A commercial low-speed wind tunnel has a contract to measure the air forces on a winged, torpedo-shaped unmanned vehicle. It needs a wind tunnel model of the vehicle, and the powered floor mount that yaws, pitches and weighs it in the airstream. A small firm of rig builders will make one to this order. Trustworthy readings matter more than price: this is a premium purchase, though a single order must bear all its tooling.

The vehicle's outer lines are fixed, with their small external fittings. The model is run upright and inverted. Technicians reset wings and fins by hand between runs, standing on the tunnel floor. Nothing fixed may touch the weighed parts unnoticed. The tunnel console supplies power and commands, and its stop circuit must stop both motions. The air is dry and clean.

| Item | Target or limit |
|---|---|
| Quantity | 1 a year |
| Body, given | 3,375 mm long, 532 mm diameter |
| Wings, given | 1,915 mm span, 160 mm root chord, 10% thick |
| Four fins, given | 1,096 mm across tips, 310 mm root chord, 6% thick |
| Test section | 2,134 mm high, 3,048 mm wide |
| Body axis, set by the survey windows | 1,344 mm above the floor |
| Pit | 900 mm deep, 3.2 m square; central floor opening 2,705 mm diameter |
| Air load at 60 m/s | 1,000 N lift or side force, within 300 mm fore or aft of the wing axis; 300 N drag |
| Yaw | ±30°, at least 1.2°/s |
| Pitch | ±15°, at least 0.4°/s |
| Hand settings | wings ±10°, fins ±15°, repeatable |
| Readings | angles to 0.1°; all six force and moment components to 1% of full load |
| Mass | model 250 kg (hoist); whole rig 1,400 kg |
| Floor load | 200 kg |
| Supply | 24 V DC, 120 W continuous; 5 V DC, 0.5 A for sensors |

The designer's answer:

**What the wind and the roof ask**

At 60 m/s the air presses with about 2.2 kPa, and the brief turns that into 1,000 N of lift or side force. The side force is the hard one. It acts 1,344 mm above the floor, and whatever weighs it sits in a pit 900 mm deep, so the lever is nearly 2 m.

The roof is the second constraint. I put the pitch pivot under the belly, on the wing axis, 1,050 mm above the floor. The upper fin's rear corner is then 842 mm above the pivot and 1,825 mm behind it. Nose down, it meets the roof at 7.9°. With the pivot on the wing axis and the given axis height and fin span, I cannot have 15° nose down with that fin fitted. I stop at 7° and report the shortfall.

**Two supports, one of them moving**

A sting from behind leaves the belly clean, but it would enter where the tail has closed to about 100 mm, and replace part of the shape under test. A single strut with an actuator inside the hull has an arm of perhaps 200 mm. I estimate the model at 205 kg, balancing about 0.3 m behind the pivot. At full nose-up its weight takes 205 × 9.81 × (0.3 cos 15° + 0.294 sin 15°) = 736 N m. Drag adds 90 and off-centre lift 300, so about 1,130 N m. On 200 mm that is 5.7 kN, with play to match.

So a front strut carries the pivot, and a 25 mm steel rod 557 mm behind it sets the pitch. The rod now needs about 2.1 kN. A 5 N m, 60 rpm gearmotor on a Tr24 × 5 screw gives 2π × 5 × 0.35 / 0.005 = 2.2 kN and 5 mm/s, or 0.5°/s. The screw locks itself, so no brake is needed. Two angular contact bearings hold its lower end, and the upper end floats in a bush. The rod stands 52 mm off the screw. That puts 2,200 × 0.052 = 114 N m on the slide, so I use a long carriage on a size 20 rail.

Inverted running needs the same seats on back and belly. Both sides are drilled and backed alike, and one pair of milled alloy steel saddles is screwed to whichever faces the floor. A second pair would stand idle in the airstream, so set screws close the other side's holes flush.

**Weighing under the floor**

An internal balance would need special gauging and cables through the model. Six bought S-beam cells under the floor do the same work: three upright, two across and one along the body. Each stands between two turned flexures with 6 mm necks, so it feels force almost only along its own line. The pitch jack hangs on the weighed frame, so its thrust stays inside the balance.

The rear two upright links stand 440 mm apart across the body. Side force loads each by 1,000 × 1.93 / 0.44 = 4.4 kN. With weight and drag I estimate 7 kN, hence 10 kN cells. A neck then sees 7,000 / 28.3 = 250 MPa in tempered 42CrMo4. The price is that 1,000 N of lift is read low in the cells' range. Nuts 0.7 mm above and below the weighed plate act as overload stops, and lock the frame for rigging. A nut left touching would carry load past the cells unnoticed. So each stud is bonded into a phenolic bush, 26 mm across and 34 mm long, and wired to the board that reads the cells. Paint would hide a touch, so the plate is left bare round each stud, on both faces and in the hole. If one stud takes 10 kN, the bush's glue sees 10,000 / (π × 26 × 34) = 3.6 MPa.

The strut column is 80 × 12 mm tube, sized for stiffness. Its top leans 2.5 mm under the side force; I estimate 7 mm for the whole strut at the fairing's mouth. The gap there is 12 mm. A seal would carry force past the cells, so both gaps stay open, and a brass ring round each signals contact.

The strut's upper length sits in a 1:10 taper, drawn home by an M16 rod down the column. A plain clamped socket could slip under the yawing moment.

**The turning floor**

Yaw needs 300 N m plus friction and the wind on the turning fairings. A pinion on a large ring would need a brake and show its backlash. I choose an enclosed 7 inch worm slewing drive, 73:1 and self-locking. With a 20 N m, 17 rpm gearmotor at 40% efficiency it gives 580 N m, of which I count on 550, and 1.4°/s. Its play is up to 0.07°, so the absolute encoder sits on a tube fixed to the turning hub and reads past the gear. The cables go up through that tube. With only ±30° they can twist, and slip rings are unnecessary.

A plain 20 mm deck would weigh 545 kg more than a 6 mm one and break the mass limit. I weld 6 mm plate to twelve 60 × 60 × 3 tubes between two hoops, with six track rollers under the rim. The deck is cut in two halves to suit the laser's table. Twice 100 kg on one rib gives 2,000 × 0.884 / 4 = 442 N m, or 38 MPa.

**A hull that comes apart**

The body encloses about 0.45 m³. Solid timber at 500 kg/m³ is 225 kg before any steel, and with it too much for the hoist. A laminated skin needs a mould, just as spinning needs a mandrel, and holds threads poorly. I spin eight 5 mm aluminium shells over routed mandrels. They lap 40 mm at every seam but one, where two rims butt, and screw to bulkheads on a 120 × 120 × 5 steel backbone. The bulkheads are laser-cut aluminium, except the turned steel one on the tail tube. Filler levels the laps, and has to be picked out before a shell comes off.

The wings are only 16 mm thick at the root. I mill them from alloy steel, since aluminium would bend three times as far. Each root fitting turns on a 25 mm shaft; four screws clamp it, and a pin fixes it in 5° steps. The fins are 7075 on 16 mm steel spindles. A spindle's 14 mm tang leaves about 2 mm of fin on each side, which is why it is no thicker. Pins set 0 and ±7.5°, and a stop sets ±15°.

For one rig, most of the rest follows stock and general machines: sawn tube, laser-cut plate, milled blocks, turned pins. The column's joint face and dowel holes are finished after welding. The front fairing is rolled sheet. Its hollow cap curves both ways, so it is sintered in PA12.

**Wiring, assembly and service**

A drive board in a box on the base feeds both motors through two stop relays in series, as a single one could weld shut and leave the model moving. Each relay has its own contact in the stop button on the base, and both obey the tunnel's own stop circuit. Their contacts are force-guided and monitored: neither relay pulls in again until both have dropped out. Normally closed limit switches make a broken lead stop travel toward that switch.

The base goes in first, then slewing drive, platform, links and weighed frame, which is locked. Jack, column and cables follow, then the turntable, floor ring and fairings, and last the strut's upper length and the rod. The model is built on the bench from the middle outward, hoisted on, and held by one front pin and one rod pin. Unscrewing the tail tip frees the fin pins.

**Against the brief**

- Quantity: met; the only special tooling is mandrels and jigs. Cost: not costed.
- Outer lines and axis height: met in size, 3,376 mm long, 532 mm diameter, spans 1,914 and 1,096 mm; missed in shape. The wings' root fittings are additions in the airstream; will the buyer accept them? If not, fittings sunk into the hull have to be worked out. The belly probe is screwed in through a saddle. Inverted, it needs a spacer of the same 8 mm instead, and the saddle takes one more screw on the back; neither is in the model yet, and both must be added.
- Test section: met in width; at 30° yaw a fin tip is 1,387 mm off centre, against 1,524.
- Pit and opening: met; the ring is 2,700 mm across, and the stop button reaches 1,427 mm from centre.
- Yaw: met, ±30° at 1.4°/s.
- Pitch: 15° nose up met, with the lower fin 330 mm above the floor. Nose down missed: 7° with the upper fin on. The jack has the stroke for 15°, and a second switch position serves runs without that fin. Will the buyer take the rest from inverted runs, nose up, at the same angle to the wind? Speed met, 0.5°/s.
- Air load: yaw torque isn't shown. The model's 300 N m leaves 250 of the 550, but 2.2 kPa on the rear fairing's 0.21 m², half a metre behind the axis, could take some 230 before friction. That has to be worked out; if it falls short, the gearmotor must change. Pitch torque is to be tested: about 1,130 N m against 1,150 rated is thin, and rests on my estimate of the balance point. Ballast in the nose would ease it, and the hoist leaves 45 kg.
- Hand settings: met in range, wings ±10° and fins ±15°; how well both repeat is to be tested, with closer pins as the remedy.
- Angle readings: to be tested. Full yawing moment twists the strut by about 0.3°, unseen by the yaw encoder, so the console adds the twist that follows from the measured moment. With the moment known to 1% and the strut's stiffness calibrated to 5%, 0.3 × 0.06 = 0.02° of error is left. The pitch encoder is on the screw and does not see play in nut or rod. There 0.1° is 1 mm; if the play comes near that, the nut must be preloaded. Zero is set with a clinometer on a pad in the back, which faces down when the model is inverted; the clinometer, still to be chosen, must therefore hold by magnets and read upside down.
- Contact with weighed parts: met, signalled at both fairing mouths and, below the floor, at the four lock studs. A frame left locked shows at the console too.
- Force readings: to be tested by calibration. The jack's cables cross to the weighed frame and may pull on it. The drag of strut and rod above their fairings is weighed too, and must be subtracted at each pitch.
- Mass: met by estimate, model 205 kg, rig 1,190 kg.
- Floor load: met on the ribs, 38 MPa against a yield point of 235; the hoops and the deck between the ribs are to be tested. Not shown on the floor ring, a 90 × 12 mm strip that spans 1.13 m between post caps: with free ends, 2,000 × 1.13 / 4 = 565 N m makes 260 MPa. It needs a stiffening bar underneath.
- Supply: met at rated load; the motors take 24 × (2.5 + 2.2) = 113 W, which leaves 7 W for the two relays and the limit switches. Starting both at once can briefly draw 24 × 2 × 3.7 = 178 W; does the buyer's supply bear that? If not, the drive board's current limit must come down. The encoders and load cells use the 5 V feed: the cells take 6 × 14 = 84 of its 500 mA, and the encoders and converters have still to be added up.
- Inverted running: met but for the probe's spacer and the saddle's extra screw, as back and belly are drilled alike; the saddles and the set screws change places.
- Stop circuit: either of the two relays cuts both motors; to be tested with the tunnel's own loop. The moving model can crush a technician, so a relay that welds shut must neither keep it moving nor let it start again, and with two monitored relays it does neither.

**Next**

The model that follows has neither sunk root fittings nor more than 7° nose down with the upper fin on, nor a stiffened floor ring, nor the spacer and extra screw for inverted runs; 1 and 3 hold up its release.

1. Get the buyer's three answers.
2. Calibrate the strut's twist.
3. Stiffen the floor ring, add the spacer and screw, and work out the yaw torque.

design.py (build123d, millimetres) builds the pieces and their assembly, and ends with product, the parts list, where each made piece names the folder of its shop programs. Its other words: bodies: what moves as one, the first standing still; joins: how the copies of a body hold; joints: a tree, each at 0 in the pose drawn; stops: copies that meet at the end of a range; loops: pins that close a linkage; couples: gears, screws, belts and cables; cables: drawn only; order: each copy with the way it comes from, and how far; show: about six seconds of the product at work; carries: the load of its use; yearly: how many are made in a year; spec: the ratings, loads, sizes and flows of such a product; drives: what moves each axis; tools: tool points with their payload; unit: two parts of one bought reducer or screw. Part 1 of 5:

FILE: design.py
"""A winged, torpedo-shaped wind tunnel model on its two-strut mount, with turntable, balance and pitch jack.

x runs along the wings, y from nose to tail, z up. The yaw axis is x = y = 0 and the pit floor is z = 0.
"""
import functools
from contextlib import contextmanager
from dataclasses import dataclass, replace
from math import acos, asin, atan2, cos, degrees, hypot, radians, sin, sqrt, tan

from build123d import *


# ---------------------------------------------------------------- main sizes
DECK = 900  # the tunnel floor above the pit floor
AXIS_H = 1344  # the hull's axis above the tunnel floor
YAW_RANGE, PITCH_RANGE, WING_RANGE, FIN_RANGE = 30, 15, 10, 15  # degrees each way
ROOF_PITCH = 7  # nose down with the upper fin on, which meets the roof at 7.9: a limit switch ends the travel here

# ---------------------------------------------------------------- hull (stations are y, from the pitch pivot)
HULL_R = 266
SKIN = 5  # metal sections, spun on routed mandrels and drilled together with their bulkheads
FORE_SLOPES = [(-240, 0), (-510, 4), (-1005, 8), (-1250, 14.5), (-1400, 24), (-1485, 38)]  # station, degrees; tangent arcs between
AFT_SLOPES = [(100, 0), (240, 3.2), (537, 5), (910, 7.6), (1150, 9.3), (1490, 10.5), (1765, 11.5), (1840, 15)]
BUTT, BUTT_GAP, BUTT_SCREWS = FORE_SLOPES[0][0], 0.5, 15  # where the fore and aft shells meet rim to rim
NOSE_FACE, NOSE_SEAM, FORE_SEAM = -1480, -1005, -510
CENTRE_SEAM, WAIST_SEAM, AFTER_SEAM, TAPER_SEAM, CONE_SEAM, TIP_SEAM = 240, 537, 910, 1150, 1490, 1765
SHELLS = {  # rim, and the seam at which the next shell laps on
    "Nose shell": (NOSE_SEAM, NOSE_FACE), "Forebody shell": (FORE_SEAM, NOSE_SEAM), "Shoulder shell": (BUTT - BUTT_GAP / 2, FORE_SEAM),
    "Centre shell": (BUTT + BUTT_GAP / 2, CENTRE_SEAM), "Waist shell": (CENTRE_SEAM, WAIST_SEAM), "Afterbody shell": (WAIST_SEAM, AFTER_SEAM),
    "Taper shell": (AFTER_SEAM, TAPER_SEAM), "Boat tail shell": (TAPER_SEAM, CONE_SEAM)}
LAP, LAP_PLAY, LAP_FLANGE, LAP_SCREWS = 40, 0.2, 24, 18  # the joggled spigot under each seam
JOGGLE_ANGLE, JOGGLE_FROM, JOGGLE_END, SPIN_R = 35, 4.5, 20, 10
FILLER_W, SEAM_LINE = 13, 0.3  # the hollow beside each lap is filled and sanded flush, and parted from the next shell by a knife line
BULKHEADS = {  # seam, thickness, shell screws
    "Nose bulkhead": (NOSE_SEAM, 12, 8), "Fore bulkhead": (FORE_SEAM, 12, 12), "Butt bulkhead": (BUTT, 12, 12),
    "Centre bulkhead": (CENTRE_SEAM, 12, 12), "Rod frame": (WAIST_SEAM, 20, 12), "After bulkhead": (AFTER_SEAM, 12, 8),
    "Taper bulkhead": (TAPER_SEAM, 12, 8), "Tail bulkhead": (CONE_SEAM, 12, 8)}
BULKHEAD_PLAY, BULKHEAD_RIM, BULKHEAD_HUB, SPOKE = 0.3, 28, 160, 56  # the play outlasts the scatter of a spun shell
COVER_T = 4
HATCH_Y, HATCH_D = -1160, 110
FORE_PLATE_Y, FORE_PLATE_W, FORE_PLATE_L, FORE_PLATE_SCREWS = -955, 130, 60, (50, 15)
PAD_COVER_Y, PAD_COVER_D = -765, 132
OPENINGS = {"Nose hatch": 70, "Pad cover": 90}  # in the skin under each cover
PEGS = [(-957, 145), (-957, -145), (-853, 104)]  # station, degrees from the top toward +x
PEG_D, PEG_H, PROBE_H = 12, 22, 30
PEG_THREAD, PEG_STUD, PEG_FLATS, PEG_FLAT_L, PEG_FLAT_Z = 6, 14, 10, 8, 6  # stud and spanner flats
STUDS = [(990, 0), (1072, 0), (990, 90), (1072, 90)]
NOSE_STUDS = [(-1225, 18), (-1225, -18)]
NOSE_PORT, NOSE_PORT_D = (-1123, 90), 10
PLUG_THREAD, PLUG_SHANK = 16, 30
PLUG_EYE_D, PLUG_EYES, PLUG_EYE_DEEP = 8, 56, 8  # two holes for a pin spanner

# ---------------------------------------------------------------- skeleton
BEAM, BEAM_WALL, BEAM_R, BEAM_FROM, BEAM_TO = 120, 5, 10, -1040, 1190
BEAM_PLAY = 2.5  # the bulkheads pass any tube to EN 10219, and are centred by their shells before the cleats are tightened
# Strut pads and wing arms are dressed to the tube as it comes, and welded in a jig that sets their outer faces.
CLEAT, CLEAT_T, CLEAT_L, CLEAT_HOLE, CLEAT_PITCH = 40, 5, 50, 25, 28
STRUT_PAD_T, STRUT_PAD_FOOT, STRUT_PAD_ANGLE, STRUT_PAD_RIM = 20, 96, 36, 32
CARRY_W, CARRY_H, CARRY_WALL = 100, 60, 5
ROOT_BLOCK_X, ROOT_BLOCK_L, ROOT_BLOCK_H = 225, 140, 90
LEVEL_PAD_D, LEVEL_FOOT_D, LEVEL_PAD_T, LEVEL_PAD_TOP = 60, 96, 10, 218  # a clinometer stands on it, just under the skin
END_PLATE, END_PLATE_T, END_BOLTS = 116, 15, 84
TAIL_TUBE_D, TAIL_TUBE_WALL, SPIGOT = 70, 5, 6
TAIL_HUB_D, TAIL_HUB_Y, TAIL_HUB_L = 130, 1580, 56
CONE_BORE, TIP_THREAD, TIP_STUD_L = 90, 12, 65

# ---------------------------------------------------------------- wings
WING_TIP, WING_CHORDS, WING_NOSES, WING_THICK = 957, (160, 110), (-75, -70), 0.10
WING_TANG, WING_BOLTS, TRAILING_EDGE = 12, (-45, -15, 15), 1.2
INDEX_PLATE_L, FITTING_L, FITTING_H, INDEX_FACE, FITTING_T = 170, 160, 96, HULL_R + 6, 8
CHEEK_L, CHEEK_H, CHEEK_OUT = 124, 34, 22
WING_ROOT = INDEX_FACE + FITTING_T
WING_SHAFT_D, WING_SHAFT_L = 25, 36
WING_CLAMP, WING_INDEX_R, WING_INDEX_AT, WING_STEP = (40, 32), 72, 155, 5  # arc slots and index holes
INDEX_PIN_D, INDEX_KNOB_D, WING_PIN_L, WING_KNOB, FIN_PIN_L, FIN_KNOB = 4, 7, 14, 10, 36, 20
WING_PIN_THREAD, PIN_EYE = 5, 2  # a wing's pin is screwed into its fitting, and has an eye for a tommy bar
FIN_PULL, PIN_KEEP = 22, 0.5  # the pull that frees a fin, and the room that the tail tip leaves behind the pins
TIP_SPIGOT = TIP_SEAM - TAIL_HUB_Y - TAIL_HUB_L - FIN_KNOB - PIN_KEEP

# ---------------------------------------------------------------- fins
FIN_Y, FIN_TIP, FIN_TAIL, FIN_THICK = 1612, 548, 1825, 0.06
FIN_ROOT = [(1515, 101.5), (1598, 86), (1626, 86), (1650, 76), (1765, 53), (FIN_TAIL, 53)]  # station, radius
FIN_TIP_CHORD = 200
FIN_SEAT = FIN_ROOT[1][1]
FIN_WINDOW, FIN_WINDOW_AT = (53, 37), (168, 1680)
TAB_SPAN, TAB_OUT, TAB_LAP, TAB_T, TAB_AT = 80, 50, 40, 2, 108
SPINDLE_D, SPINDLE_FROM, TANG_D, TANG_L, TANG_FILLET = 16, 8.5, 14, 80, 0.8
TANG_PINS, TANG_PIN_L = (58, 72), 18  # near the tang's end, where it is hardly bent, and from face to face of the fin
FIN_STOP_R, FIN_STOP_OFF, FIN_STOP_D = 13.5, 5.5, 5  # a screw's shank in the spindle's notch keeps it in and stops it
FIN_STOP_L, FIN_STOP_PLAIN = 45, 33
FIN_INDEX, FIN_LOCK_R = {19.5: -7.5, 26: 0, 32.5: 7.5}, 40  # radius of each index hole and the angle that it sets


@dataclass(frozen=True)
class Saddle:
    """A strap on the hull with two ears."""
    radius: float
    thick: float
    angle: float
    width: float
    gap: float
    ear: float
    pin_h: float
    pin_d: float


# ---------------------------------------------------------------- struts
FRONT_SADDLE, FRONT_SADDLE_SCREWS = Saddle(HULL_R, 8, 34, 40, 72, 16, 28, 20), (16, 21, 26, 31)
REAR_SADDLE, REAR_SADDLE_SCREWS = Saddle(243, 6, 21, 30, 16.2, 8, 23, 12), (9, 17)
SADDLE_FILLET = 4.5  # the cutter's radius at the ears' roots
SADDLE_PLUG_L, SADDLE_PLUG_SINK = 20, 0.3  # set screws close the holes on the side that has no saddles, just under the skin
PIVOT_Z = DECK + AXIS_H - HULL_R - FRONT_SADDLE.pin_h
RUN = 0.04  # play of a running fit, off the shaft
PIVOT_BUSH, BUSH_FLANGE, BUSH_WALL = (20, 23, 21.5), 30, 1.5  # bore, outside, length; flanged bush to ISO 3547, whose flange takes the side force
STRUT_D, STRUT_NECK, STRUT_STRAIGHT, HEAD_R, HEAD_W = 40, 34, 90, 18, FRONT_SADDLE.gap - 0.4 - 2 * BUSH_WALL
COLUMN_D, COLUMN_WALL, COLUMN_TOP = 80, 12, DECK + 640  # stiff enough to stay clear of its fairing under the full side force
FLANGE_D, FLANGE_T, FLANGE_BOLTS = 200, 20, 150
SOCKET_D, SOCKET_H, SOCKET_DEEP, SOCKET_SPIGOT, SOCKET_RELIEF = 60, 180, 60, 20, (46, 8)
TAPER_D = STRUT_D - SOCKET_DEEP / 10  # the strut tip sits in a 1:10 taper to DIN 1448
KEY, KEY_FLOOR, KEY_PLAY = (10, 8, 50), 14, 0.3  # parallel key DIN 6885
DRAW_THREAD, DRAW_L, DRAW_IN, DRAW_FUNNEL = 16, 1270, 22, 30  # a rod of class 8.8 down the column draws the taper home with 70 kN
STRUT_Z = COLUMN_TOP + SOCKET_H - SOCKET_DEEP
ROD_D, ROD_Y = 25, 557
ROD_END_D, ROD_END_TH, ROD_END_PITCH, ROD_END_H, ROD_END_TL = 12, 12, 1.75, 54, 33  # rod end M12 to ISO 12240-4: bore, thread and stud
ROD_END_HEAD, ROD_END_C, ROD_END_BALL, ROD_END_B = 32, 12, 22.23, 16  # its eye and its ball, each with its width
EYE_L, JAM_NUT = 36, 6  # from the pin to the rod's end

# ---------------------------------------------------------------- fairings (inside nose radius, half the nose's angle, flank radius)
FAIRING_T, FAIRING_FLAT, FAIRING_GAP, FLOOR_PLATE_T = 2, 3, 0.3, 5
FRONT_SECTION, FRONT_Y, FRONT_TOP, FRONT_TOP_Y, FRONT_TAPER = (86, 88, 460), -25, 708, -5, 0.64
CAP_SECTIONS = [(790, (51, 88, 250), -2), (822, (46, 88, 205), 0), (835, (37, 88, 165), 0)]  # height, section, nose centre
CAP_ROOM, CAP_MOUTH, CAP_SCREWS, FAIRING_RIB_T = (88, 86), 65, (68, 100), 5
STRUT_GAP, FRONT_RING_W = 12, 7  # the strut gives about 7 here under the full side force, and is centred by the link shims
FOOT_D, FOOT_TAIL_W, FOOT_TAIL, FOOT_SCREWS = 280, 140, 275, (224, 90)
# The upper sleeve is screwed fast at one height, and the drag of the bare rod is taken off as a tare at each pitch
REAR_SECTION, REAR_Y, REAR_STEP, REAR_TOP, SLEEVE_LAP, SLEEVE_PLAY = (41, 78, 360), 452, 270, 722, 60, 0.5
TOP_PLATE, TOP_PLATE_T, TOP_PLATE_Y = (180, 320), 3, 555
ROD_SLOT, ROD_SLOT_Y, FOULING_W, FOULING_T, INSULATOR_T = (84, 64), 550, 9, 1, 2  # room for the rod's swing and give
REAR_WIRE_X, WIRE_D, WIRE_HOLE = -37, 3, 3.5
CAP_WIRE_Y, CAP_WIRE_WAY, DECK_WIRE_Y, DECK_WIRE_WAY = 52, 6, 85, 8  # the front ring's wire has ways of its own behind the strut
WIRE_BUSH, DECK_BUSH_L = (4, 12, 1.5), 12  # bushes line those ways in deck and rib: bore, flange and its thickness
FLOOR_PLATE_W, FLOOR_PLATE_FROM, FLOOR_PLATE_TO, FLOOR_SCREWS = 230, 190, 980, (190, 240)

# ---------------------------------------------------------------- turntable and floor ring
TABLE_R, TABLE_T, STRUT_WAY = 1257, 6, 110
TABLE_SEAM = 1  # the deck is wider than the laser's table and is cut in two halves
RING_IN, RING_OUT, RING_T, RING_SCREWS, TICKS = 1260, 1350, 12, (27, 73), (12, 24)
RIB, RIB_WALL, RIB_FROM, RIB_TO, RIBS = 60, 3, 300, 1184.5, 12
HOOPS = {"Inner hoop": (295, 10), "Rim hoop": (1195, 20)}  # radius and thickness of the flat bars that tie the ribs; the rim hoop is the rollers' track
TABLE_POST_R, POST_FOOT, POST_FOOT_T, POST_FOOT_BOLTS = 470, (72, 130), 10, 96
SHIM = 2  # shims under the deck's posts and at the balance links are chosen at fitting
SEAM_BAR, SEAM_BAR_X = (800, 60, 8), 750

# ---------------------------------------------------------------- base
ARM, ARM_WALL, ARM_FROM, ARM_TO, ARMS = 80, 4, 150, 1335, 6
BASE, BASE_T, BASE_HOLE = 680, 20, 84
POST_CAP, POST_CAP_T = (84, 200), 10
ROLLER_D, ROLLER_W, ROLLER_THREAD, ROLLER_PITCH, ROLLER_STUD, ROLLER_THREADED = 35, 18, 16, 1.5, 32.5, 17  # track roller KRE 35
ROLLER_COLLAR, ROLLER_THROW = (20, 14), 1  # its eccentric collar sets it to the track
ROLLER_BLOCK_W, ROLLER_LEG, ROLLER_SHELF, ROLLER_FILLET = 40, 16, (25, 45), 6.5
LUG, LUG_T, LUG_R, LUG_HOLE = (80, 70), 10, 1250, 14  # for the M12 anchors in the pit floor
BASE_Z = ARM + BASE_T
POST_TOP = DECK - RING_T - POST_CAP_T

# ---------------------------------------------------------------- yaw joint
SLEW_D, SLEW_OD, SLEW_H, SLEW_RING, SLEW_RACE, SLEW_RATIO = 98, 250, 80, 230, 150, 73  # enclosed 7 inch slewing drive
SLEW_INNER, SLEW_OUTER, SLEW_THREAD, SLEW_DEEP = 120.6, 203.2, 12, 24  # its bolt circles
WORM_AT, WORM_D, WORM_JOURNAL, WORM_CASE, WORM_CASE_L = (-130, -133, 50), 35, 25, 76, 240
ADAPTER_D, ADAPTER_T, ADAPTER_SPIGOT, ADAPTER_PCD, INPUT_DEEP = 90, 8, (64, 3), 74, 10  # its motor flange
HUB_SPIGOT, TUBE_D, TUBE_BORE, TUBE_COLLAR = 90, 48, 32, (56, 5)
PLATFORM, PLATFORM_T, PLATFORM_Z = 760, 20, 225
STOP_R, STOP_D, STOP_H, OVERRUN = 250, 30, 85, 3  # the limit switches trip halfway through the overrun
HUB_Z = BASE_Z + SLEW_H


@dataclass(frozen=True)
class Encoder:
    """A magnetic ring, the air gap to its reader, and the size of its set screw."""
    d: float
    bore: float
    hub: float
    gap: float
    lock: int


# ---------------------------------------------------------------- motors and sensors
MOTOR_D, MOTOR_CAN_D, MOTOR_GEAR, MOTOR_CAN, MOTOR_SHAFT, MOTOR_FLAT = 56, 52, 61.5, 92, 32, 25
MOTOR_BOSS, MOTOR_BOSS_H, MOTOR_PCD, MOTOR_DEEP = 32, 4, 44, 10
JACK_ENCODER, YAW_ENCODER, ENCODER_W, ENCODER_H = Encoder(31.83, 12, 22, 0.5, 3), Encoder(81.49, 40, 56, 0.2, 4), 10, 18
READER, READER_SCREWS, READER_SINK = (25, 35, 10), (17, 28), 3.2
SWITCH_D, SWITCH_L, SWITCH_H, SWITCH_OUT, SWITCH_GAP = 12, 50, 55, 30, 2  # inductive limit switch M12
BRACKET_W, BRACKET_T, BRACKET_FOOT, BRACKET_H, BRACKET_SCREWS = 30, 3, 36, 70, (25, 16)

# ---------------------------------------------------------------- balance
CELL, CELL_THREAD, CELL_DEEP = (51, 25, 76), 12, 16  # S-beam load cell
FLEXURE_D, FLEXURE_END, NECK_D, NECK_L, NECK_R, FLEXURE_L, FLEXURE_STUD = 25, 28, 6, 26, 2, 62, 15.5
FLEXURE_FLATS = 22  # a spanner holds each end, so that the neck is never twisted
LINK_L = CELL[2] + 2 * FLEXURE_L
LIFT_LINKS, SIDE_LINKS = [(220, 250), (-220, 250), (0, -290)], (-190, 330)
LINK_POST, LINK_HOLE, SHORT_POST = 50, 15, 70  # the bar, its hole, and the hole's height
LONG_POST = LINK_L + SHIM - SHORT_POST
LINK_SEAT = (13, 24, 8)  # a spherical washer in its seat, DIN 6319, on both faces of a post takes up the weld's pull
LOCKS, LOCK_POST_H, LOCK_THREAD, LOCK_STUD_L, LOCK_STUD_IN = [(130, -95), (-130, -95), (100, 150), (-100, 150)], 170, 16, 110, 30
LOCK_GAP = 0.7  # nuts above and below the weighed plate stop it at the cells' full load, and are run up to lock it for rigging
LOCK_HOLE = 19  # the plate sways clear of the studs
LOCK_BUSH, LOCK_WIRE_H = (26, 34), 6  # an insulating bush holds each stud in its post, and the stud's wire leaves it above the post
WEIGHED_T = 25
WEIGHED_OUTLINE = [(60, -330), (180, -220), (260, 200), (260, 290), (150, 420)]
GUSSET, GUSSET_T, GUSSET_X, GUSSET_BOLTS = (120, 200), 20, 70, (30, 170)
EARTH_Z = PLATFORM_Z + PLATFORM_T
WEIGHED_Z = EARTH_Z + SHIM + LINK_L
COLUMN_Z = WEIGHED_Z + WEIGHED_T

# ---------------------------------------------------------------- pitch jack
JACK_W, JACK_T, JACK_FROM, JACK_TO = 210, 20, 281, 826
SHAFT_H, BLOCK_W, BLOCK_TOP, THRUST_T, BLOCK_T, MOUNT_T = 65, 80, 32, 40, 20, 16
BLOCK_FOOT, BLOCK_FOOT_H, BLOCK_BOLTS, THRUST_BOLTS, BLOCK_DOWELS, BLOCK_LIP, PEDESTAL_FILLET = 132, 20, 108, 22, 50, 33, 4
DOWEL_D, DOWEL_L = 8, 40
BEARING_D, BEARING_OD, BEARING_W = 17, 40, 12  # two angular contact bearings 7203, back to back in the thrust block
BEARING_SEAT = BEARING_OD - 0.02  # N7
SHAFT_NUT_D, SHAFT_NUT_H, SHAFT_PITCH, SHAFT_THREADED = 28, 10, 1, 13  # a lock nut M17 x 1 sets their preload
END_BUSH, END_FLOAT = (16, 22, 16), 1  # the screw's upper end floats in a plain bush
STUB_D, STUB_FLAT, MOTOR_STUB, ENCODER_STUB = 12, 11, 17, 20
COUPLING_D, COUPLING_L, COUPLING_HUB = 30, 35, 11  # jaw coupling, size 14
COUPLING_AT = THRUST_T + SHAFT_THREADED + MOTOR_STUB - COUPLING_HUB  # from the screw's lower shoulder
MOTOR_AT = COUPLING_AT + COUPLING_L - COUPLING_HUB + MOTOR_SHAFT
LIFT_Z, LIFT_UP, LIFT_DOWN, SCREW_D, SCREW_LEAD = 605, 152, 154, 24, 5  # lead screw Tr24 x 5; the stops lie 9 beyond full pitch
LIFT_ROOF = round(ROD_Y * sin(radians(ROOF_PITCH))) + 4  # a switch trips before the nut block's edge reaches its middle
NUT_D, NUT_L, NUT_FLANGE, NUT_FLANGE_T, NUT_PCD = 36, 40, 58, 12, 46
NUT_BLOCK_W, NUT_BLOCK_H, NUT_BLOCK_FRONT, CLEVIS_Z, CLEVIS_FILLET = 72, 70, 27, 15, 6.5
RAIL_L, RAIL_W, RAIL_H, RAIL_WAIST, RAIL_PITCH, RAIL_HOLES, RAIL_SINK = 394, 20, 17.5, 14.6, 60, 7, 8.5  # profile rail 20, with a long carriage
CARRIAGE_H, CARRIAGE_GAP, CARRIAGE_W, CARRIAGE_BODY, CARRIAGE_L, CARRIAGE_STEEL, CARRIAGE_BOLTS = 30, 4.6, 63, 42, 92.2, 65.2, (53, 40)
JACK_Y = WEIGHED_OUTLINE[-1][1] + JACK_T
SCREW_Y = JACK_Y + SHAFT_H
JACK_NEAR = LIFT_Z - LIFT_DOWN - NUT_BLOCK_H / 2 - NUT_FLANGE_T
JACK_SPAN = LIFT_Z + LIFT_UP + CARRIAGE_L / 2 - JACK_NEAR

# ---------------------------------------------------------------- electrics
BOX_L, BOX_W, BOX_H, BOX_T, BOX_LIP, BOX_X = 260, 160, 80, 1.5, 20, -720
DRIVE_BOARD, DRIVE_BOARD_X, BRIDGE_BOARD, BRIDGE_BOARD_AT, BOARD_T, BOARD_EDGE, STANDOFF = (140, 110), 15, (80, 110), (170, 30), 1.6, 5, 10
SOCKET_HOLE, SOCKETS_Y, SOCKETS_Z, STOP_ENTRY = 16.2, (-54, -18, 18, 54), 18, (36, 56)
STATION, STATION_BASE_H, STATION_H, STATION_WALL, STATION_FIX, BUTTON_HOLE = 68, 27, 53, 2.5, (40, 54), 22.3  # emergency stop station
STATION_Z, STATION_GLAND = 720, (20, 24, 27, 6.5)  # on the outside of a base post, clear of all that turns; thread, flats, height, bore
INPUTS_Y = (-38, -20, 8, 36)  # terminals for stop station, supply, commands and outside stop loop
TERMINAL_X, TERMINAL_H, TERMINALS_Y = 60, 5, range(-40, 41, 16)  # jack motor, its two limits, yaw motor, its two limits
PLUG_X, PLUG_H = 22, 7  # six cell plugs in line with the terminals' places, and the trunk's opposite
GLAND_HOLE, GLANDS = 12.2, [(y, 18) for y in range(-60, 61, 24)] + [(y, 56) for y in range(-48, 49, 24)]

PITCH = {3: 0.5, 4: 0.7, 5: 0.8, 6: 1, 8: 1.25, 10: 1.5, 12: 1.75, 16: 2}
CLEARANCE = {2.9: 3.2, 3: 3.4, 3.5: 3.9, 4: 4.5, 5: 5.5, 6: 6.6, 8: 9, 10: 11, 12: 13.5, 16: 17.5}
UP, DOWN, FORE, AFT, RIGHT, LEFT = (0, 0, 1), (0, 0, -1), (0, -1, 0), (0, 1, 0), (1, 0, 0), (-1, 0, 0)
ON = (Align.CENTER, Align.CENTER, Align.MIN)
UNDER = (Align.CENTER, Align.CENTER, Align.MAX)
FLIP = Rot(180, 0, 0)


# ================================================================ frames and the hull's lines
def frame(origin, z, x=None):
    return Location(Plane(origin, x_dir=x, z_dir=z))


def polar(radius, angle):
    return radius * cos(radians(angle)), radius * sin(radians(angle))


def ring(diameter, count, z, start=0):
    return [Pos(*polar(diameter / 2, start + 360 * k / count), z) for k in range(count)]


def grid(dx, dy, z):
    return [Pos(sx * dx / 2, sy * dy / 2, z) for sx in (1, -1) for sy in (1, -1)]


def hull(y):
    """The hull's radius at a station, and the angle in radians at which it closes toward the nearer end."""
    rows, r = FORE_SLOPES if y < 0 else AFT_SLOPES, HULL_R
    if abs(y) <= abs(rows[0][0]):
        return r, 0
    for (y0, a0), (y1, a1) in zip(rows, rows[1:]):
        a0, a1 = radians(a0), radians(a1)
        bend = abs(y1 - y0) / (sin(a1) - sin(a0))
        if abs(y) <= abs(y1):
            a = asin(sin(a0) + abs(y - y0) / bend)
            return r - bend * (cos(a0) - cos(a)), a
        r -= bend * (cos(a0) - cos(a1))


def hull_r(y, depth):
    r, a = hull(y)
    return r - depth / cos(a)


def hull_point(y, depth=0):
    """Radius and station of the point that lies so deep under the skin at y."""
    r, a = hull(y)
    return r - depth * cos(a), y - depth * sin(a) * (1 if y > 0 else -1)


def hull_line(start, end, depth, flat=lambda r, y: (r, y)):
    """The meridian from one station to another, as lines and arcs."""
    knots = sorted([start, end, *(y for y, _ in FORE_SLOPES + AFT_SLOPES if min(start, end) + 1 < y < max(start, end) - 1)], reverse=start > end)
    edges = []
    for a, b in zip(knots, knots[1:]):
        points = [flat(*hull_point(y, depth)) for y in (a, (a + b) / 2, b)]
        edges.append(Edge.make_three_point_arc(*points) if hull((a + b) / 2)[1] else Edge.make_line(points[0], points[2]))
    return edges


def end_ball(rows):
    """Radius of the ball that closes the hull, and the station of its tip."""
    y, (r, a) = rows[-1][0], hull(rows[-1][0])
    return r / cos(a), y + r / cos(a) * (1 - sin(a)) * (1 if y > 0 else -1)


def on_hull(y, angle, depth=0):
    """A frame on the skin: z outward, x round the hull."""
    r, station = hull_point(y, depth)
    return Rot(0, angle, 0) * Pos(0, station, r) * Rot(-degrees(hull(y)[1]) * (1 if y > 0 else -1), 0, 0)


def across(y, way):
    """A frame on the hull's axis whose z points to the nose (-1) or the tail (1)."""
    return frame((0, y, 0), (0, way, 0), RIGHT)


def way_of(seam):
    return 1 if seam > BUTT else -1


def spigot_line(seam, out=0):
    """The two ends of a shell's spigot as (radius, station): on its inside."""
    way, depth = way_of(seam), 2 * SKIN + LAP_PLAY - out
    face = seam + way * (LAP + out)
    return (hull_r(face, depth), face), hull_point(seam - way * (JOGGLE_FROM - out * tan(radians(JOGGLE_ANGLE / 2))), depth)


def bulkhead_frame(name, way=None):
    """A bulkhead's larger face."""
    seam, thick, _ = BULKHEADS[name]
    way = way or way_of(seam)
    return across(seam + way * ((BUTT_SCREWS if seam == BUTT else LAP_SCREWS) - thick / 2), way)


def bulkhead_r(name, z):
    seam = BULKHEADS[name][0]
    if seam == BUTT:
        return hull_r(BUTT - 2 * BUTT_SCREWS, SKIN) - BULKHEAD_PLAY
    (r0, y0), (r1, y1) = spigot_line(seam)
    y = (bulkhead_frame(name) * Pos(0, 0, z)).position.Y
    return r0 + (r1 - r0) * (y - y0) / (y1 - y0) - BULKHEAD_PLAY


def shell_frame(name):
    """The inside of a shell's flat end; z runs to its rim."""
    seam = SHELLS[name][1]
    return across(seam + (0 if seam == NOSE_FACE else way_of(seam) * LAP), -way_of(seam))


def shell_hole(name):
    seam = SHELLS[name][1]
    return CLEARANCE[PLUG_THREAD] if seam == NOSE_FACE else max(2 * round(spigot_line(seam)[0][0] - LAP_FLANGE), TAIL_HUB_D + 4)


# ================================================================ holes and screws
@dataclass(frozen=True)
class Drilling:
    """A hole that goes down the -z of its frame."""
    at: Location
    d: float
    depth: float
    through: bool = True
    kind: str = "plain"
    sink: float = 0
    fine: float = 0

    @property
    def pitch(self):
        return self.fine or PITCH[self.d]

    @property
    def core(self):
        return round((self.d - self.pitch) * 20) / 20 if self.kind == "tap" else self.d - 0.25 if self.kind == "ream" else self.d

    @property
    def core_depth(self):
        return self.depth + (0 if self.through else 3 * self.pitch if self.kind == "tap" else 0.5 if self.kind == "ream" else 0)


def tapped(at, d, depth, through=False):
    return Drilling(at, d, depth, through, "tap")


def reamed(at, d, depth, through=True):
    return Drilling(at, d, depth, through, "ream")


def seen_from(place, holes):
    """Holes, in the coordinates of the piece that stands at this place."""
    return [replace(h, at=place.inverse() * h.at) for h in holes]


@dataclass(frozen=True)
class Screws:
    """Like screws, each with the frame of the face that its head bears on."""
    kind: str
    d: int
    length: int
    seats: list

    @property
    def name(self):
        return f"{self.kind} screw {'' if self.kind == 'Tapping' else 'M'}{self.d}x{self.length}"

    def clear(self, depth, start=0):
        sink = round(2.24 * self.d, 2) if self.kind == "Flush" and not start else 0
        return [Drilling(s * Pos(0, 0, -start), CLEARANCE[self.d], depth, sink=sink) for s in self.seats]

    def tap(self, start, through=0):
        return [tapped(s * Pos(0, 0, -start), self.d, through or round(self.length - start + 2 * PITCH[self.d]), bool(through)) for s in self.seats]

    def pilot(self, start, depth):
        return [Drilling(s * Pos(0, 0, -start), round(0.78 * self.d, 1), depth) for s in self.seats]

    def at(self, *places):
        return replace(self, seats=[p * s for p in places for s in self.seats])


def outline(points, plane=Plane.XZ):
    """A closed polygon as a sketch; in XZ its points are (radius, height) of a half section."""
    with BuildSketch(plane) as sketch:
        Polygon(*points, align=None)
    return sketch.sketch


@functools.cache
def cutter(d, depth, core, core_depth, through, sink):
    mouth = [(sink / 2 + 2, 2), (d / 2, (d - sink) / 2)] if sink else [(d / 2, 2)]
    step = [(core / 2, -depth), (core / 2, -core_depth)] if core < d else []
    floor = [(d / 2, -depth - 2), (0, -depth - 2)] if through else [(d / 2, -depth), *step, (0, -core_depth - 0.3 * core)]
    with BuildPart() as tool:
        revolve(outline([(0, 2), *mouth, *floor], Plane.XZ.rotated((0, 0, 30))), Axis.Z)
    return tool.part.solid()


def drill(holes):
    add([h.at * cutter(h.d, h.depth, h.core, h.core_depth, h.through, h.sink) for h in holes], mode=Mode.SUBTRACT)


def rims(part, *corners):
    """The circular edges of a turned piece at these (radius, height) corners."""
    return [e for e in part.edges().filter_by(GeomType.CIRCLE) if any(abs(e.radius - r) < 0.01 and abs(e.arc_center.Z - z) < 0.01 for r, z in corners)]


def stud(d, shoulder, length):
    """Half section of a thread that stands on a shoulder, with its relief and lead-in; a negative length points down."""
    way, pitch = (1 if length > 0 else -1), PITCH[d]
    root, relief = d / 2 - 0.75 * pitch, 2 if d < 10 else 3
    return [(root, shoulder), (root, shoulder + way * relief), (d / 2, shoulder + way * relief), (d / 2, shoulder + length - way * 0.7 * pitch),
            (d / 2 - 0.7 * pitch, shoulder + length), (0, shoulder + length)]


# ---------------------------------------------------------------- where things stand on the model
MODEL = Pos(0, 0, DECK + AXIS_H)
SIDES = [Rot(0, 0, 0), Rot(0, 180, 0)]  # right and left, or back and belly
FINS = [Rot(0, a, 0) * Pos(0, FIN_Y, 0) for a in (0, 90, 180, 270)]  # right, lower, left, upper; x is the span
LAP_DEPTH = 2 * SKIN + LAP_PLAY + BULKHEAD_PLAY


def seam_screws(name, way=None):
    seam, _, count = BULKHEADS[name]
    if seam == BUTT:
        return Screws("Flush", 5, 16, [on_hull(BUTT + way * BUTT_SCREWS, 360 * (k + 0.5) / count) for k in range(count)])
    y = seam + way_of(seam) * (LAP_SCREWS + 16 * sin(hull(seam)[1]))  # the slanted thread is centred in the plate
    angles = [360 * (k + 0.5) / count for k in range(count)]
    return Screws("Flush", 5, 20, [on_hull(y, a) for a in angles if seam != WAIST_SEAM or abs(cos(radians(a))) < 0.9])


def saddle_screws(saddle, angles, d):
    seats = [Pos(0, 0, -saddle.radius) * Rot(0, s * a, 0) * Pos(0, 0, saddle.radius + saddle.thick) for s in (1, -1) for a in angles]
    return Screws("Button", d, 30, seats)


FRONT_SADDLES = [on_hull(0, a) for a in (0, 180)]
REAR_SADDLES = [on_hull(WAIST_SEAM + LAP_SCREWS + 1.5, a) for a in (0, 180)]
FRONT_SADDLE_BOLTS, REAR_SADDLE_BOLTS = saddle_screws(FRONT_SADDLE, FRONT_SADDLE_SCREWS, 8), saddle_screws(REAR_SADDLE, REAR_SADDLE_SCREWS, 6)
STRUT_PAD_AT = frame((0, STRUT_PAD_T / 2, 0), FORE, RIGHT)
WING_FACE = frame((0, 0, 0), RIGHT, AFT)  # the frame of root block, index plate and fitting: z is the span, x the chord
WING_CLAMPS = Screws("Button", 6, 30, grid(2 * WING_CLAMP[0], 2 * WING_CLAMP[1], WING_ROOT))
INDEX_SCREWS = Screws("Flush", 5, 20, [Pos(x, 0, INDEX_FACE) for x in (-58, 58)])
TANG_BOLTS = Screws("Button", 5, 40, [Pos(WING_ROOT + CHEEK_OUT / 2, y, CHEEK_H / 2) for y in WING_BOLTS])
COVERS = {"Nose hatch": HATCH_Y, "Fore plate": FORE_PLATE_Y, "Pad cover": PAD_COVER_Y}


def cover_screws(name, kind, spots):
    seats = [on_hull(COVERS[name] + dy, degrees(dx / hull(COVERS[name] + dy)[0]), -COVER_T) for dx, dy in spots]
    return Screws(kind, 4 if kind == "Flush" else 5, 10, seats)


COVER_SCREWS = {"Nose hatch": cover_screws("Nose hatch", "Cap", [polar(HATCH_D / 2 - 13, a) for a in range(0, 360, 90)]),
                "Fore plate": cover_screws("Fore plate", "Button", [(dx, dy) for dx in (-FORE_PLATE_SCREWS[0], 0, FORE_PLATE_SCREWS[0])
                                                                    for dy in (-FORE_PLATE_SCREWS[1], FORE_PLATE_SCREWS[1])]),
                "Pad cover": cover_screws("Pad cover", "Flush", [polar(PAD_COVER_D / 2 - 13, a) for a in range(45, 360, 90)])}
BODY_STUDS = Screws("Cap", 8, 16, [on_hull(*s) for s in STUDS])
NOSE_SCREWS = Screws("Cap", 5, 10, [on_hull(*s) for s in NOSE_STUDS])
LEVEL_PAD_AT = Pos(0, PAD_COVER_Y, BEAM / 2)
LEVEL_SCREWS = Screws("Flush", 5, 16, [Pos(0, y, LEVEL_PAD_T) for y in (-38, 38)])
END_SCREWS = Screws("Cap", 10, 30, grid(END_BOLTS, END_BOLTS, END_PLATE_T))
CLEAT_TO_BEAM = Screws("Cap", 5, 12, [frame((CLEAT_T, CLEAT_HOLE, (CLEAT_L + s * CLEAT_PITCH) / 2), RIGHT) for s in (1, -1)])
CLEATED = [("Butt bulkhead", 1), ("Centre bulkhead", 1), ("Rod frame", 1), ("After bulkhead", 1), ("Taper bulkhead", 1),
           ("Butt bulkhead", -1), ("Fore bulkhead", -1), ("Nose bulkhead", -1)]


def cleat_places(name, way):
    """Two cleats against a bulkhead: on the face that is nearer the wing, or, at the butt, on the outer one."""
    face = bulkhead_frame(name, way) * (Pos(0, 0, BULKHEADS[name][1]) * FLIP if name == "Butt bulkhead" else Pos())
    return [face * Rot(0, 0, a) * Pos(BEAM / 2, -CLEAT_L / 2, 0) * Rot(-90, 0, 0) for a in (0, 180)]


def cleat_screws(thick):
    return Screws("Cap", 8, 30 if thick < 15 else 40, [frame((CLEAT_HOLE, -thick, CLEAT_L / 2), FORE)])


def foil(s, chord, ratio):
    """Half the thickness at the fraction s of the chord: a four-digit section, straight from 70% to a blunt trailing edge."""
    def naca(u):
        return 5 * ratio * chord * (0.2969 * sqrt(u) - 0.126 * u - 0.3516 * u ** 2 + 0.2843 * u ** 3 - 0.1015 * u ** 4)
    return naca(s) if s <= 0.7 else naca(0.7) + (edge_of(chord, ratio) - naca(0.7)) * (s - 0.7) / 0.3


def edge_of(chord, ratio):
    """Half the trailing edge's thickness."""
    return TRAILING_EDGE / 2 * chord * ratio / 11


WING_SECTIONS = [(x, nose, chord, WING_THICK) for x, nose, chord in zip((WING_ROOT, WING_TIP), WING_NOSES, WING_CHORDS)]  # span, nose, chord, ratio
FIN_SWEEP = (FIN_TAIL - FIN_TIP_CHORD - FIN_ROOT[0][0]) / (FIN_TIP - FIN_ROOT[0][1])
FIN_SECTIONS = [(x, FIN_TAIL - FIN_Y - chord, chord, FIN_THICK) for x in (FIN_ROOT[-1][1] - 3, FIN_TIP)
                for chord in [FIN_TIP_CHORD + FIN_SWEEP * (FIN_TIP - x)]]


def fin_point(x, y):
    """The point of a fin's upper face over (x, y)."""
    chord = FIN_TIP_CHORD + FIN_SWEEP * (FIN_TIP - x)
    return Vector(x, y, foil(1 - (FIN_TAIL - FIN_Y - y) / chord, chord, FIN_THICK))


TAB_ORIGIN = fin_point(TAB_AT, FIN_TAIL - FIN_Y)
TAB_SPANWISE = fin_point(TAB_AT + 1, FIN_TAIL - FIN_Y) - TAB_ORIGIN
TAB_SEAT = frame(TAB_ORIGIN, TAB_SPANWISE.cross(TAB_ORIGIN - fin_point(TAB_AT, FIN_TAIL - FIN_Y - TAB_LAP)), TAB_SPANWISE)
TAB_SCREWS = Screws("Button", 3, 6, [Pos(x, 8 - TAB_LAP, TAB_T) for x in (-25, 25)])
SPINDLE_AT = frame((0, 0, 0), RIGHT, AFT)  # in a fin's frame: z is the span, x points aft
HUB_BACK = TAIL_HUB_Y + TAIL_HUB_L - FIN_Y
FIN_STOP = Screws("Cap", FIN_STOP_D, FIN_STOP_L, [frame((FIN_STOP_R, HUB_BACK, FIN_STOP_OFF), AFT)])
PLUG_BALL, PLUG_DOME = end_ball(FORE_SLOPES)[0], NOSE_FACE - SKIN - end_ball(FORE_SLOPES)[1]
FIN_LOCK = Screws("Set", 6, 16, [frame((FIN_LOCK_R, (SPINDLE_D - RUN) / 2 + 16, 0), AFT)])

# ---------------------------------------------------------------- where things stand on the mount
ARM_TURNS = [Rot(0, 0, 360 * k / ARMS) for k in range(ARMS)]
POST_R = ARM_TO - ARM / 2
RING_BOLTS = Screws("Flush", 8, 20, [Rot(0, 0, s * 180 / ARMS) * Pos(POST_R + 4, -s * y, RING_T) for s in (1, -1) for y in RING_SCREWS])
BASE_POSTS = [turn * Pos(POST_R, 0, ARM) for turn in ARM_TURNS]
TRACK_R, TRACK_Z = HOOPS["Rim hoop"][0] + HOOPS["Rim hoop"][1] / 2, DECK - TABLE_T - RIB
ROLLER_BLOCK_AT = frame((TRACK_R, 0, TRACK_Z - ROLLER_D / 2), LEFT, AFT)  # y points down
ROLLER_AT = ROLLER_BLOCK_AT * Pos(-ROLLER_THROW, 0, 0)
YAW_READER_AT = Pos(0, 0, ARM) * Rot(0, 0, -90) * FLIP
SLEW_INNER_SCREWS = Screws("Cap", SLEW_THREAD, 40, [YAW_READER_AT * s for s in ring(SLEW_INNER, 10, 0)[1:]])  # the reader lies at the race's filling plug
SLEW_OUTER_SCREWS = Screws("Cap", SLEW_THREAD, 80, ring(SLEW_OUTER, 8, EARTH_Z, 22.5))
WORM_FRAME = frame(WORM_AT, RIGHT, AFT)  # in the slewing drive: z runs along the worm from the motor flange
YAW_DRIVE = Pos(0, 0, BASE_Z) * WORM_FRAME
YAW_MOTOR_AT = YAW_DRIVE * Pos(0, 0, -ADAPTER_T)
ADAPTER_SCREWS = Screws("Cap", 6, 20, [s * FLIP for s in ring(ADAPTER_PCD, 4, 0, 45)])
YAW_MOTOR_SCREWS = Screws("Cap", 5, 20, ring(MOTOR_PCD, 4, ADAPTER_T + ADAPTER_SPIGOT[1], 45))
TUBE_Z = PLATFORM_Z + SPIGOT
JACK_DRIVE = Pos(0, SCREW_Y, JACK_NEAR)  # z runs up the lead screw from its lower shoulder
THRUST_AT, BLOCK_AT, MOUNT_AT = JACK_DRIVE * Rot(0, 180, 0), JACK_DRIVE * Pos(0, 0, JACK_SPAN), JACK_DRIVE * Pos(0, 0, -MOTOR_AT)


def foot_screws(d, length, *heights):
    return Screws("Cap", d, length, [frame((s * BLOCK_BOLTS / 2, BLOCK_FOOT_H - SHAFT_H, z), AFT) for s in (1, -1) for z in heights])


def foot_dowels(thick):
    """Under a block's foot, looking into the jack plate."""
    return [frame((s * BLOCK_DOWELS / 2, -SHAFT_H, thick / 2), FORE) for s in (1, -1)]


def reader_screws(encoder):
    x = encoder.d / 2 + encoder.gap + READER_SCREWS[0]
    return Screws("Cap", 3, 12, [Pos(x, s * READER_SCREWS[1] / 2, READER[2] - READER_SINK) for s in (1, -1)])


THRUST_SCREWS = foot_screws(10, 35, (THRUST_T - THRUST_BOLTS) / 2, (THRUST_T + THRUST_BOLTS) / 2)
BLOCK_SCREWS, MOUNT_SCREWS = foot_screws(10, 35, BLOCK_T / 2), foot_screws(6, 30, MOUNT_T / 2)
JACK_DOWELS = [at * spot for at, thick in ((THRUST_AT, THRUST_T), (BLOCK_AT, BLOCK_T)) for spot in foot_dowels(thick)]
MOTOR_SCREWS = Screws("Cap", 5, 25, ring(MOTOR_PCD, 4, MOUNT_T, 45))
READER_AT = Pos(0, 0, BLOCK_T) * Rot(0, 0, 180)
COUPLING_LOCKS = Screws("Set", 4, 8, [frame((0, STUB_FLAT - STUB_D / 2 + 8, z), AFT) for z in (COUPLING_HUB / 2, COUPLING_L - COUPLING_HUB / 2)])
BRACKET_BOLTS = Screws("Cap", 5, 12, [Pos(BRACKET_SCREWS[0], s * BRACKET_SCREWS[1] / 2, BRACKET_T) for s in (1, -1)])
STOP_ANGLE = YAW_RANGE + OVERRUN + 2 * degrees(asin(STOP_D / 2 / STOP_R))
STOP_POSTS = [Pos(*polar(STOP_R, 90 + s * STOP_ANGLE), BASE_Z) for s in (1, -1)]
STOP_LUG = Pos(0, STOP_R, PLATFORM_Z) * FLIP
STOP_SCREW = Screws("Cap", 10, 100, [Pos(0, 0, STOP_H)])
YAW_BRACKETS = [Rot(0, 0, 90 + s * (YAW_RANGE + OVERRUN)) * Pos(STOP_R + STOP_D / 2 + SWITCH_GAP + SWITCH_OUT, 0, BASE_Z) for s in (1, -1)]
JACK_BRACKETS = [frame((NUT_BLOCK_W / 2 + SWITCH_GAP + SWITCH_OUT, JACK_Y, LIFT_Z + z), AFT, RIGHT)  # nose up, nose down, and nose down without the upper fin
                 for z in (2 - LIFT_DOWN - NUT_BLOCK_H / 2, LIFT_ROOF + NUT_BLOCK_H / 2, LIFT_UP + NUT_BLOCK_H / 2 - 2)]
POST_TURNS = [Rot(0, 0, a) * Pos(TABLE_POST_R, 0, 0) for a in (45, 135, 225, 315)]
POST_FEET = [turn * Pos(0, 0, EARTH_Z + SHIM) for turn in POST_TURNS]
FOOT_BOLTS = Screws("Cap", 10, 25, [Pos(0, s * POST_FOOT_BOLTS / 2, POST_FOOT_T) for s in (1, -1)])
LINKS = ([frame((0, -LINK_L / 2, EARTH_Z + LONG_POST), AFT, RIGHT)] + [frame((-LINK_L / 2, y, EARTH_Z + SHORT_POST), RIGHT, AFT) for y in SIDE_LINKS]
         + [Pos(x, y, EARTH_Z + SHIM) for x, y in LIFT_LINKS])  # drag, two side and three lift links, each from its earth end
LINK_END = Pos(0, 0, LINK_L) * FLIP


def link_screws(length, grip, ends):
    return Screws("Cap", CELL_THREAD, length, [end * Pos(0, 0, -grip) * FLIP for end in ends])


LIFT_EARTH_SCREWS = link_screws(35, PLATFORM_T + SHIM, LINKS[3:])
LIFT_WEIGHED_SCREWS = link_screws(40, WEIGHED_T, [link * LINK_END for link in LINKS[3:]])
COLUMN_SCREWS = Screws("Cap", 12, 40, ring(FLANGE_BOLTS, 6, COLUMN_Z + FLANGE_T))
COLUMN_DOWELS = ring(FLANGE_BOLTS, 2, COLUMN_Z, 30)
GUSSETS = [frame((s * GUSSET_X - GUSSET_T / 2, JACK_Y - JACK_T, COLUMN_Z), RIGHT, AFT) for s in (1, -1)]
JACK_SCREWS = Screws("Cap", 10, 35, [frame((s * GUSSET_X, JACK_Y, COLUMN_Z + z), AFT) for s in (1, -1) for z in GUSSET_BOLTS])
JACK_PLATE_AT = frame((0, JACK_Y - JACK_T, JACK_FROM), AFT, LEFT)
RAIL_AT = frame((0, JACK_Y, LIFT_Z), AFT, UP)
RAIL_SCREWS = Screws("Cap", 5, 20, [Pos((k - (RAIL_HOLES - 1) / 2) * RAIL_PITCH, 0, RAIL_H - RAIL_SINK) for k in range(RAIL_HOLES)])
NUT_BLOCK_AT = Pos(0, SCREW_Y, LIFT_Z)
NUT_BLOCK_BACK = SHAFT_H - CARRIAGE_H
CARRIAGE_SCREWS = Screws("Cap", 6, 70, [frame((sx * CARRIAGE_BOLTS[0] / 2, NUT_BLOCK_FRONT, sz * CARRIAGE_BOLTS[1] / 2), AFT) for sx in (1, -1)
                                        for sz in (1, -1)])
NUT_SCREWS = Screws("Cap", 5, 12, [Pos(0, 0, -NUT_BLOCK_H / 2) * FLIP * s for s in ring(NUT_PCD, 4, NUT_FLANGE_T - 6, 45)])
ROD_FOOT, ROD_HEAD = Vector(0, ROD_Y, LIFT_Z + CLEVIS_Z), (MODEL * REAR_SADDLES[1] * Pos(0, 0, REAR_SADDLE.pin_h)).position
ROD_AT, ROD_L = frame(ROD_FOOT, ROD_HEAD - ROD_FOOT, RIGHT), (ROD_HEAD - ROD_FOOT).length
FLOOR_Z = DECK + FLOOR_PLATE_T
FOOT_PLATE_SCREWS = Screws("Flush", 5, 10, grid(*FOOT_SCREWS, FLOOR_PLATE_T))
FLOOR_PLATE_SCREWS = Screws("Flush", 5, 10, [Pos(s * FLOOR_SCREWS[0] / 2, FLOOR_PLATE_FROM + 35 + k * FLOOR_SCREWS[1], FLOOR_PLATE_T) for s in (1, -1)
                                             for k in range(4)])
SEAM_BARS = [Pos(s * SEAM_BAR_X, 0, DECK - TABLE_T - SEAM_BAR[2]) for s in (1, -1)]
CAP_BOLTS = Screws("Cap", 5, 16, [Pos(0, y, 10) for y in CAP_SCREWS])
LOWER_SECTION = (REAR_SECTION[0] - FAIRING_T - SLEEVE_PLAY, REAR_SECTION[1], REAR_SECTION[2] - FAIRING_T - SLEEVE_PLAY)
LOWER_SLEEVE_AT, UPPER_SLEEVE_AT = Pos(0, REAR_Y, FLOOR_Z), Pos(0, REAR_Y, DECK + REAR_STEP)
BOX_AT = Pos(BOX_X, 0, ARM)
BOX_SCREWS = Screws("Button", 4, 6, [Pos(x, 0, BOX_T) for x in (-80, 80)])
LID_SCREWS = Screws("Tapping", 2.9, 6.5, grid(BOX_L - BOX_LIP - 4, BOX_W - 30, BOX_H + BOX_T))
SOCKET_PLACES = [frame((-BOX_L / 2, y, z), LEFT) for y, z in (*((y, SOCKETS_Z) for y in SOCKETS_Y), STOP_ENTRY)]
GLAND_PLACES = [frame((BOX_L / 2, y, z), RIGHT) for y, z in GLANDS] + [frame((-BOX_L / 2, -STOP_ENTRY[0], STOP_ENTRY[1]), LEFT)]
STATION_AT = frame((-ARM_TO, 0, STATION_Z), LEFT, FORE)  # y points up
STATION_SCREWS = Screws("Button", 4, 6, grid(*STATION_FIX, STATION_WALL))
STATION_ENTRY = frame((0, -STATION / 2, STATION_BASE_H / 2), FORE, UP)
BUTTON_AT = STATION_AT * Pos(0, 0, STATION_H)
BOARDS = {"Drive board": (DRIVE_BOARD, BOX_AT * Pos(DRIVE_BOARD_X, 0, BOX_T)), "Bridge board": (BRIDGE_BOARD, Pos(*BRIDGE_BOARD_AT, EARTH_Z))}


def board_spots(name):
    size = BOARDS[name][0]
    return grid(size[0] - 2 * BOARD_EDGE, size[1] - 2 * BOARD_EDGE, 0)


def flank(section):
    """Centre of a fairing's right flank, and the angles round it at which the flank starts and ends."""
    nose, half, radius = section
    start = half - 90
    centre = Vector(*polar(nose - radius, start)) + Vector(*polar(FAIRING_FLAT, half))
    return centre, start, degrees(acos((FAIRING_GAP / 2 - centre.X) / radius))


def on_flank(section, angle, out, z):
    """Frames on both flanks of a fairing."""
    x, y, _ = flank(section)[0] + Vector(*polar(section[2] + out, angle))
    return [frame((s * x, y, z), (s * cos(radians(angle)), sin(radians(angle)), 0)) for s in (1, -1)]


SLEEVE_SCREWS = Screws("Tapping", 3.5, 9.5, [s for a in (-6, 14) for s in on_flank(REAR_SECTION, a, FAIRING_T, SLEEVE_LAP / 4)])

# ---------------------------------------------------------------- each piece's holes, in its own coordinates
def shell_holes(name):
    rim, seam = SHELLS[name]
    holes = []
    for bulkhead, (station, _, _) in BULKHEADS.items():
        if abs(station - rim) < 1:
            holes += seam_screws(bulkhead, way_of(seam)).clear(SKIN)
        if station == seam:
            holes += seam_screws(bulkhead).clear(SKIN, SKIN + LAP_PLAY)
    for cover, y in COVERS.items():
        if seam < y < rim:
            holes += COVER_SCREWS[cover].tap(COVER_T, SKIN) + ([Drilling(on_hull(y, 0), OPENINGS[cover], 2 * SKIN)] if cover in OPENINGS else [])
    wings = [side * WING_FACE for side in SIDES]
    holes += {"Nose shell": NOSE_SCREWS.tap(0, SKIN) + [Drilling(on_hull(*NOSE_PORT), NOSE_PORT_D, SKIN)],
              "Forebody shell": [Drilling(on_hull(*p), CLEARANCE[PEG_THREAD], SKIN) for p in PEGS],
              "Centre shell": FRONT_SADDLE_BOLTS.at(*FRONT_SADDLES).clear(SKIN, FRONT_SADDLE.thick)
              + WING_CLAMPS.at(*wings).clear(SKIN + 2, WING_ROOT - HULL_R + 1) + INDEX_SCREWS.at(*wings).clear(SKIN, INDEX_FACE - HULL_R)
              + [Drilling(w * Pos(0, 0, HULL_R), WING_SHAFT_D + 3, SKIN) for w in wings],
              "Waist shell": REAR_SADDLE_BOLTS.at(*REAR_SADDLES).clear(SKIN, REAR_SADDLE.thick + SKIN + LAP_PLAY),
              "Afterbody shell": REAR_SADDLE_BOLTS.at(*REAR_SADDLES).clear(SKIN, REAR_SADDLE.thick),
              "Taper shell": BODY_STUDS.clear(SKIN)}.get(name, [])
    return seen_from(shell_frame(name), holes)


def bulkhead_holes(name):
    seam, thick, _ = BULKHEADS[name]
    holes = seam_screws(name, 1).tap(SKIN + BULKHEAD_PLAY if seam == BUTT else LAP_DEPTH)
    if seam == WAIST_SEAM:
        holes += REAR_SADDLE_BOLTS.at(*REAR_SADDLES).tap(REAR_SADDLE.thick + LAP_DEPTH)
    cleats = [] if seam == CONE_SEAM else [Drilling(Pos(s * (BEAM / 2 + CLEAT_HOLE), 0, thick), CLEARANCE[8], thick) for s in (1, -1)]
    return seen_from(bulkhead_frame(name, 1 if seam == BUTT else None), holes) + cleats


def pin_bore(saddle, at=Pos()):
    wide = saddle.gap + 2 * saddle.ear
    return reamed(at * frame((wide / 2, 0, 0), RIGHT), saddle.pin_d, wide)


WING_INDEX_SPOTS = [(s, polar(WING_INDEX_R, s * WING_INDEX_AT + a)) for s in (1, -1) for a in range(-WING_RANGE, WING_RANGE + 1, WING_STEP)]
FIN_HOLES = ([Drilling(SPINDLE_AT * Pos(0, 0, FIN_SEAT) * FLIP, TANG_D, TANG_L + 2, False, "ream", TANG_D + 2 * TANG_FILLET)]
             + [reamed(Pos(FIN_SEAT + x, 0, TANG_PIN_L / 2), INDEX_PIN_D, TANG_PIN_L) for x in TANG_PINS] + TAB_SCREWS.at(TAB_SEAT).tap(TAB_T, 6))
TABLE_AT = Pos(0, 0, DECK - TABLE_T)
HOLES = {
    **{name: shell_holes(name) for name in SHELLS},
    **{name: bulkhead_holes(name) for name in BULKHEADS},
    "Backbone": seen_from(across(BEAM_FROM, 1), [h for b in CLEATED for h in CLEAT_TO_BEAM.at(*cleat_places(*b)).tap(CLEAT_T, BEAM_WALL)]
                          + LEVEL_SCREWS.at(LEVEL_PAD_AT).tap(LEVEL_PAD_T, BEAM_WALL)),
    "Cleat": CLEAT_TO_BEAM.clear(CLEAT_T) + cleat_screws(0).clear(CLEAT_T),
    "End plate": END_SCREWS.tap(0, END_PLATE_T),
    "Tail flange": END_SCREWS.clear(END_PLATE_T),
    "Strut pad": seen_from(STRUT_PAD_AT, FRONT_SADDLE_BOLTS.at(FRONT_SADDLES[0]).tap(FRONT_SADDLE.thick + SKIN + BULKHEAD_PLAY)),
    "Root block": WING_CLAMPS.tap(WING_ROOT - HULL_R + SKIN + 1) + INDEX_SCREWS.tap(INDEX_FACE - HULL_R + SKIN)
    + [reamed(Pos(0, 0, HULL_R - SKIN), WING_SHAFT_D, HULL_R - SKIN - ROOT_BLOCK_X)],
    "Levelling pad": LEVEL_SCREWS.clear(LEVEL_PAD_T),
    "Tail hub": seen_from(across(TAIL_HUB_Y, 1), [h for fin in FINS for h in seen_from(fin.inverse(), [
        Drilling(FIN_STOP.seats[0], FIN_STOP_D + 0.1, FIN_STOP_PLAIN, False), *FIN_STOP.tap(FIN_STOP_PLAIN, TAIL_HUB_L - SPIGOT - FIN_STOP_PLAIN),
        tapped(frame((FIN_LOCK_R, HUB_BACK, 0), AFT), 6, HUB_BACK - 7, True),
        *(reamed(frame((r, HUB_BACK, 0), AFT), INDEX_PIN_D, FIN_PIN_L + 2, False) for r in FIN_INDEX)])]
        + [reamed(fin * SPINDLE_AT * Pos(0, 0, TAIL_HUB_D / 2), SPINDLE_D, TAIL_HUB_D) for fin in FINS[:2]]),
    "Tail cone": seen_from(across(CONE_SEAM, 1), seam_screws("Tail bulkhead").clear(SKIN)
                           + [Drilling(fin * SPINDLE_AT * Pos(0, 0, hull(FIN_Y)[0] + 1), SPINDLE_D + 1, 20) for fin in FINS]),
    **{name: seen_from(on_hull(y, 0), COVER_SCREWS[name].clear(COVER_T)) for name, y in COVERS.items()},
    "Front saddle": FRONT_SADDLE_BOLTS.clear(FRONT_SADDLE.thick) + [pin_bore(FRONT_SADDLE, Pos(0, 0, FRONT_SADDLE.pin_h))],
    "Rear saddle": REAR_SADDLE_BOLTS.clear(REAR_SADDLE.thick) + [pin_bore(REAR_SADDLE, Pos(0, 0, REAR_SADDLE.pin_h))],
    "Index plate": WING_CLAMPS.clear(11, FITTING_T) + INDEX_SCREWS.clear(7) + [reamed(Pos(*p, INDEX_FACE), INDEX_PIN_D, 11) for _, p in WING_INDEX_SPOTS],
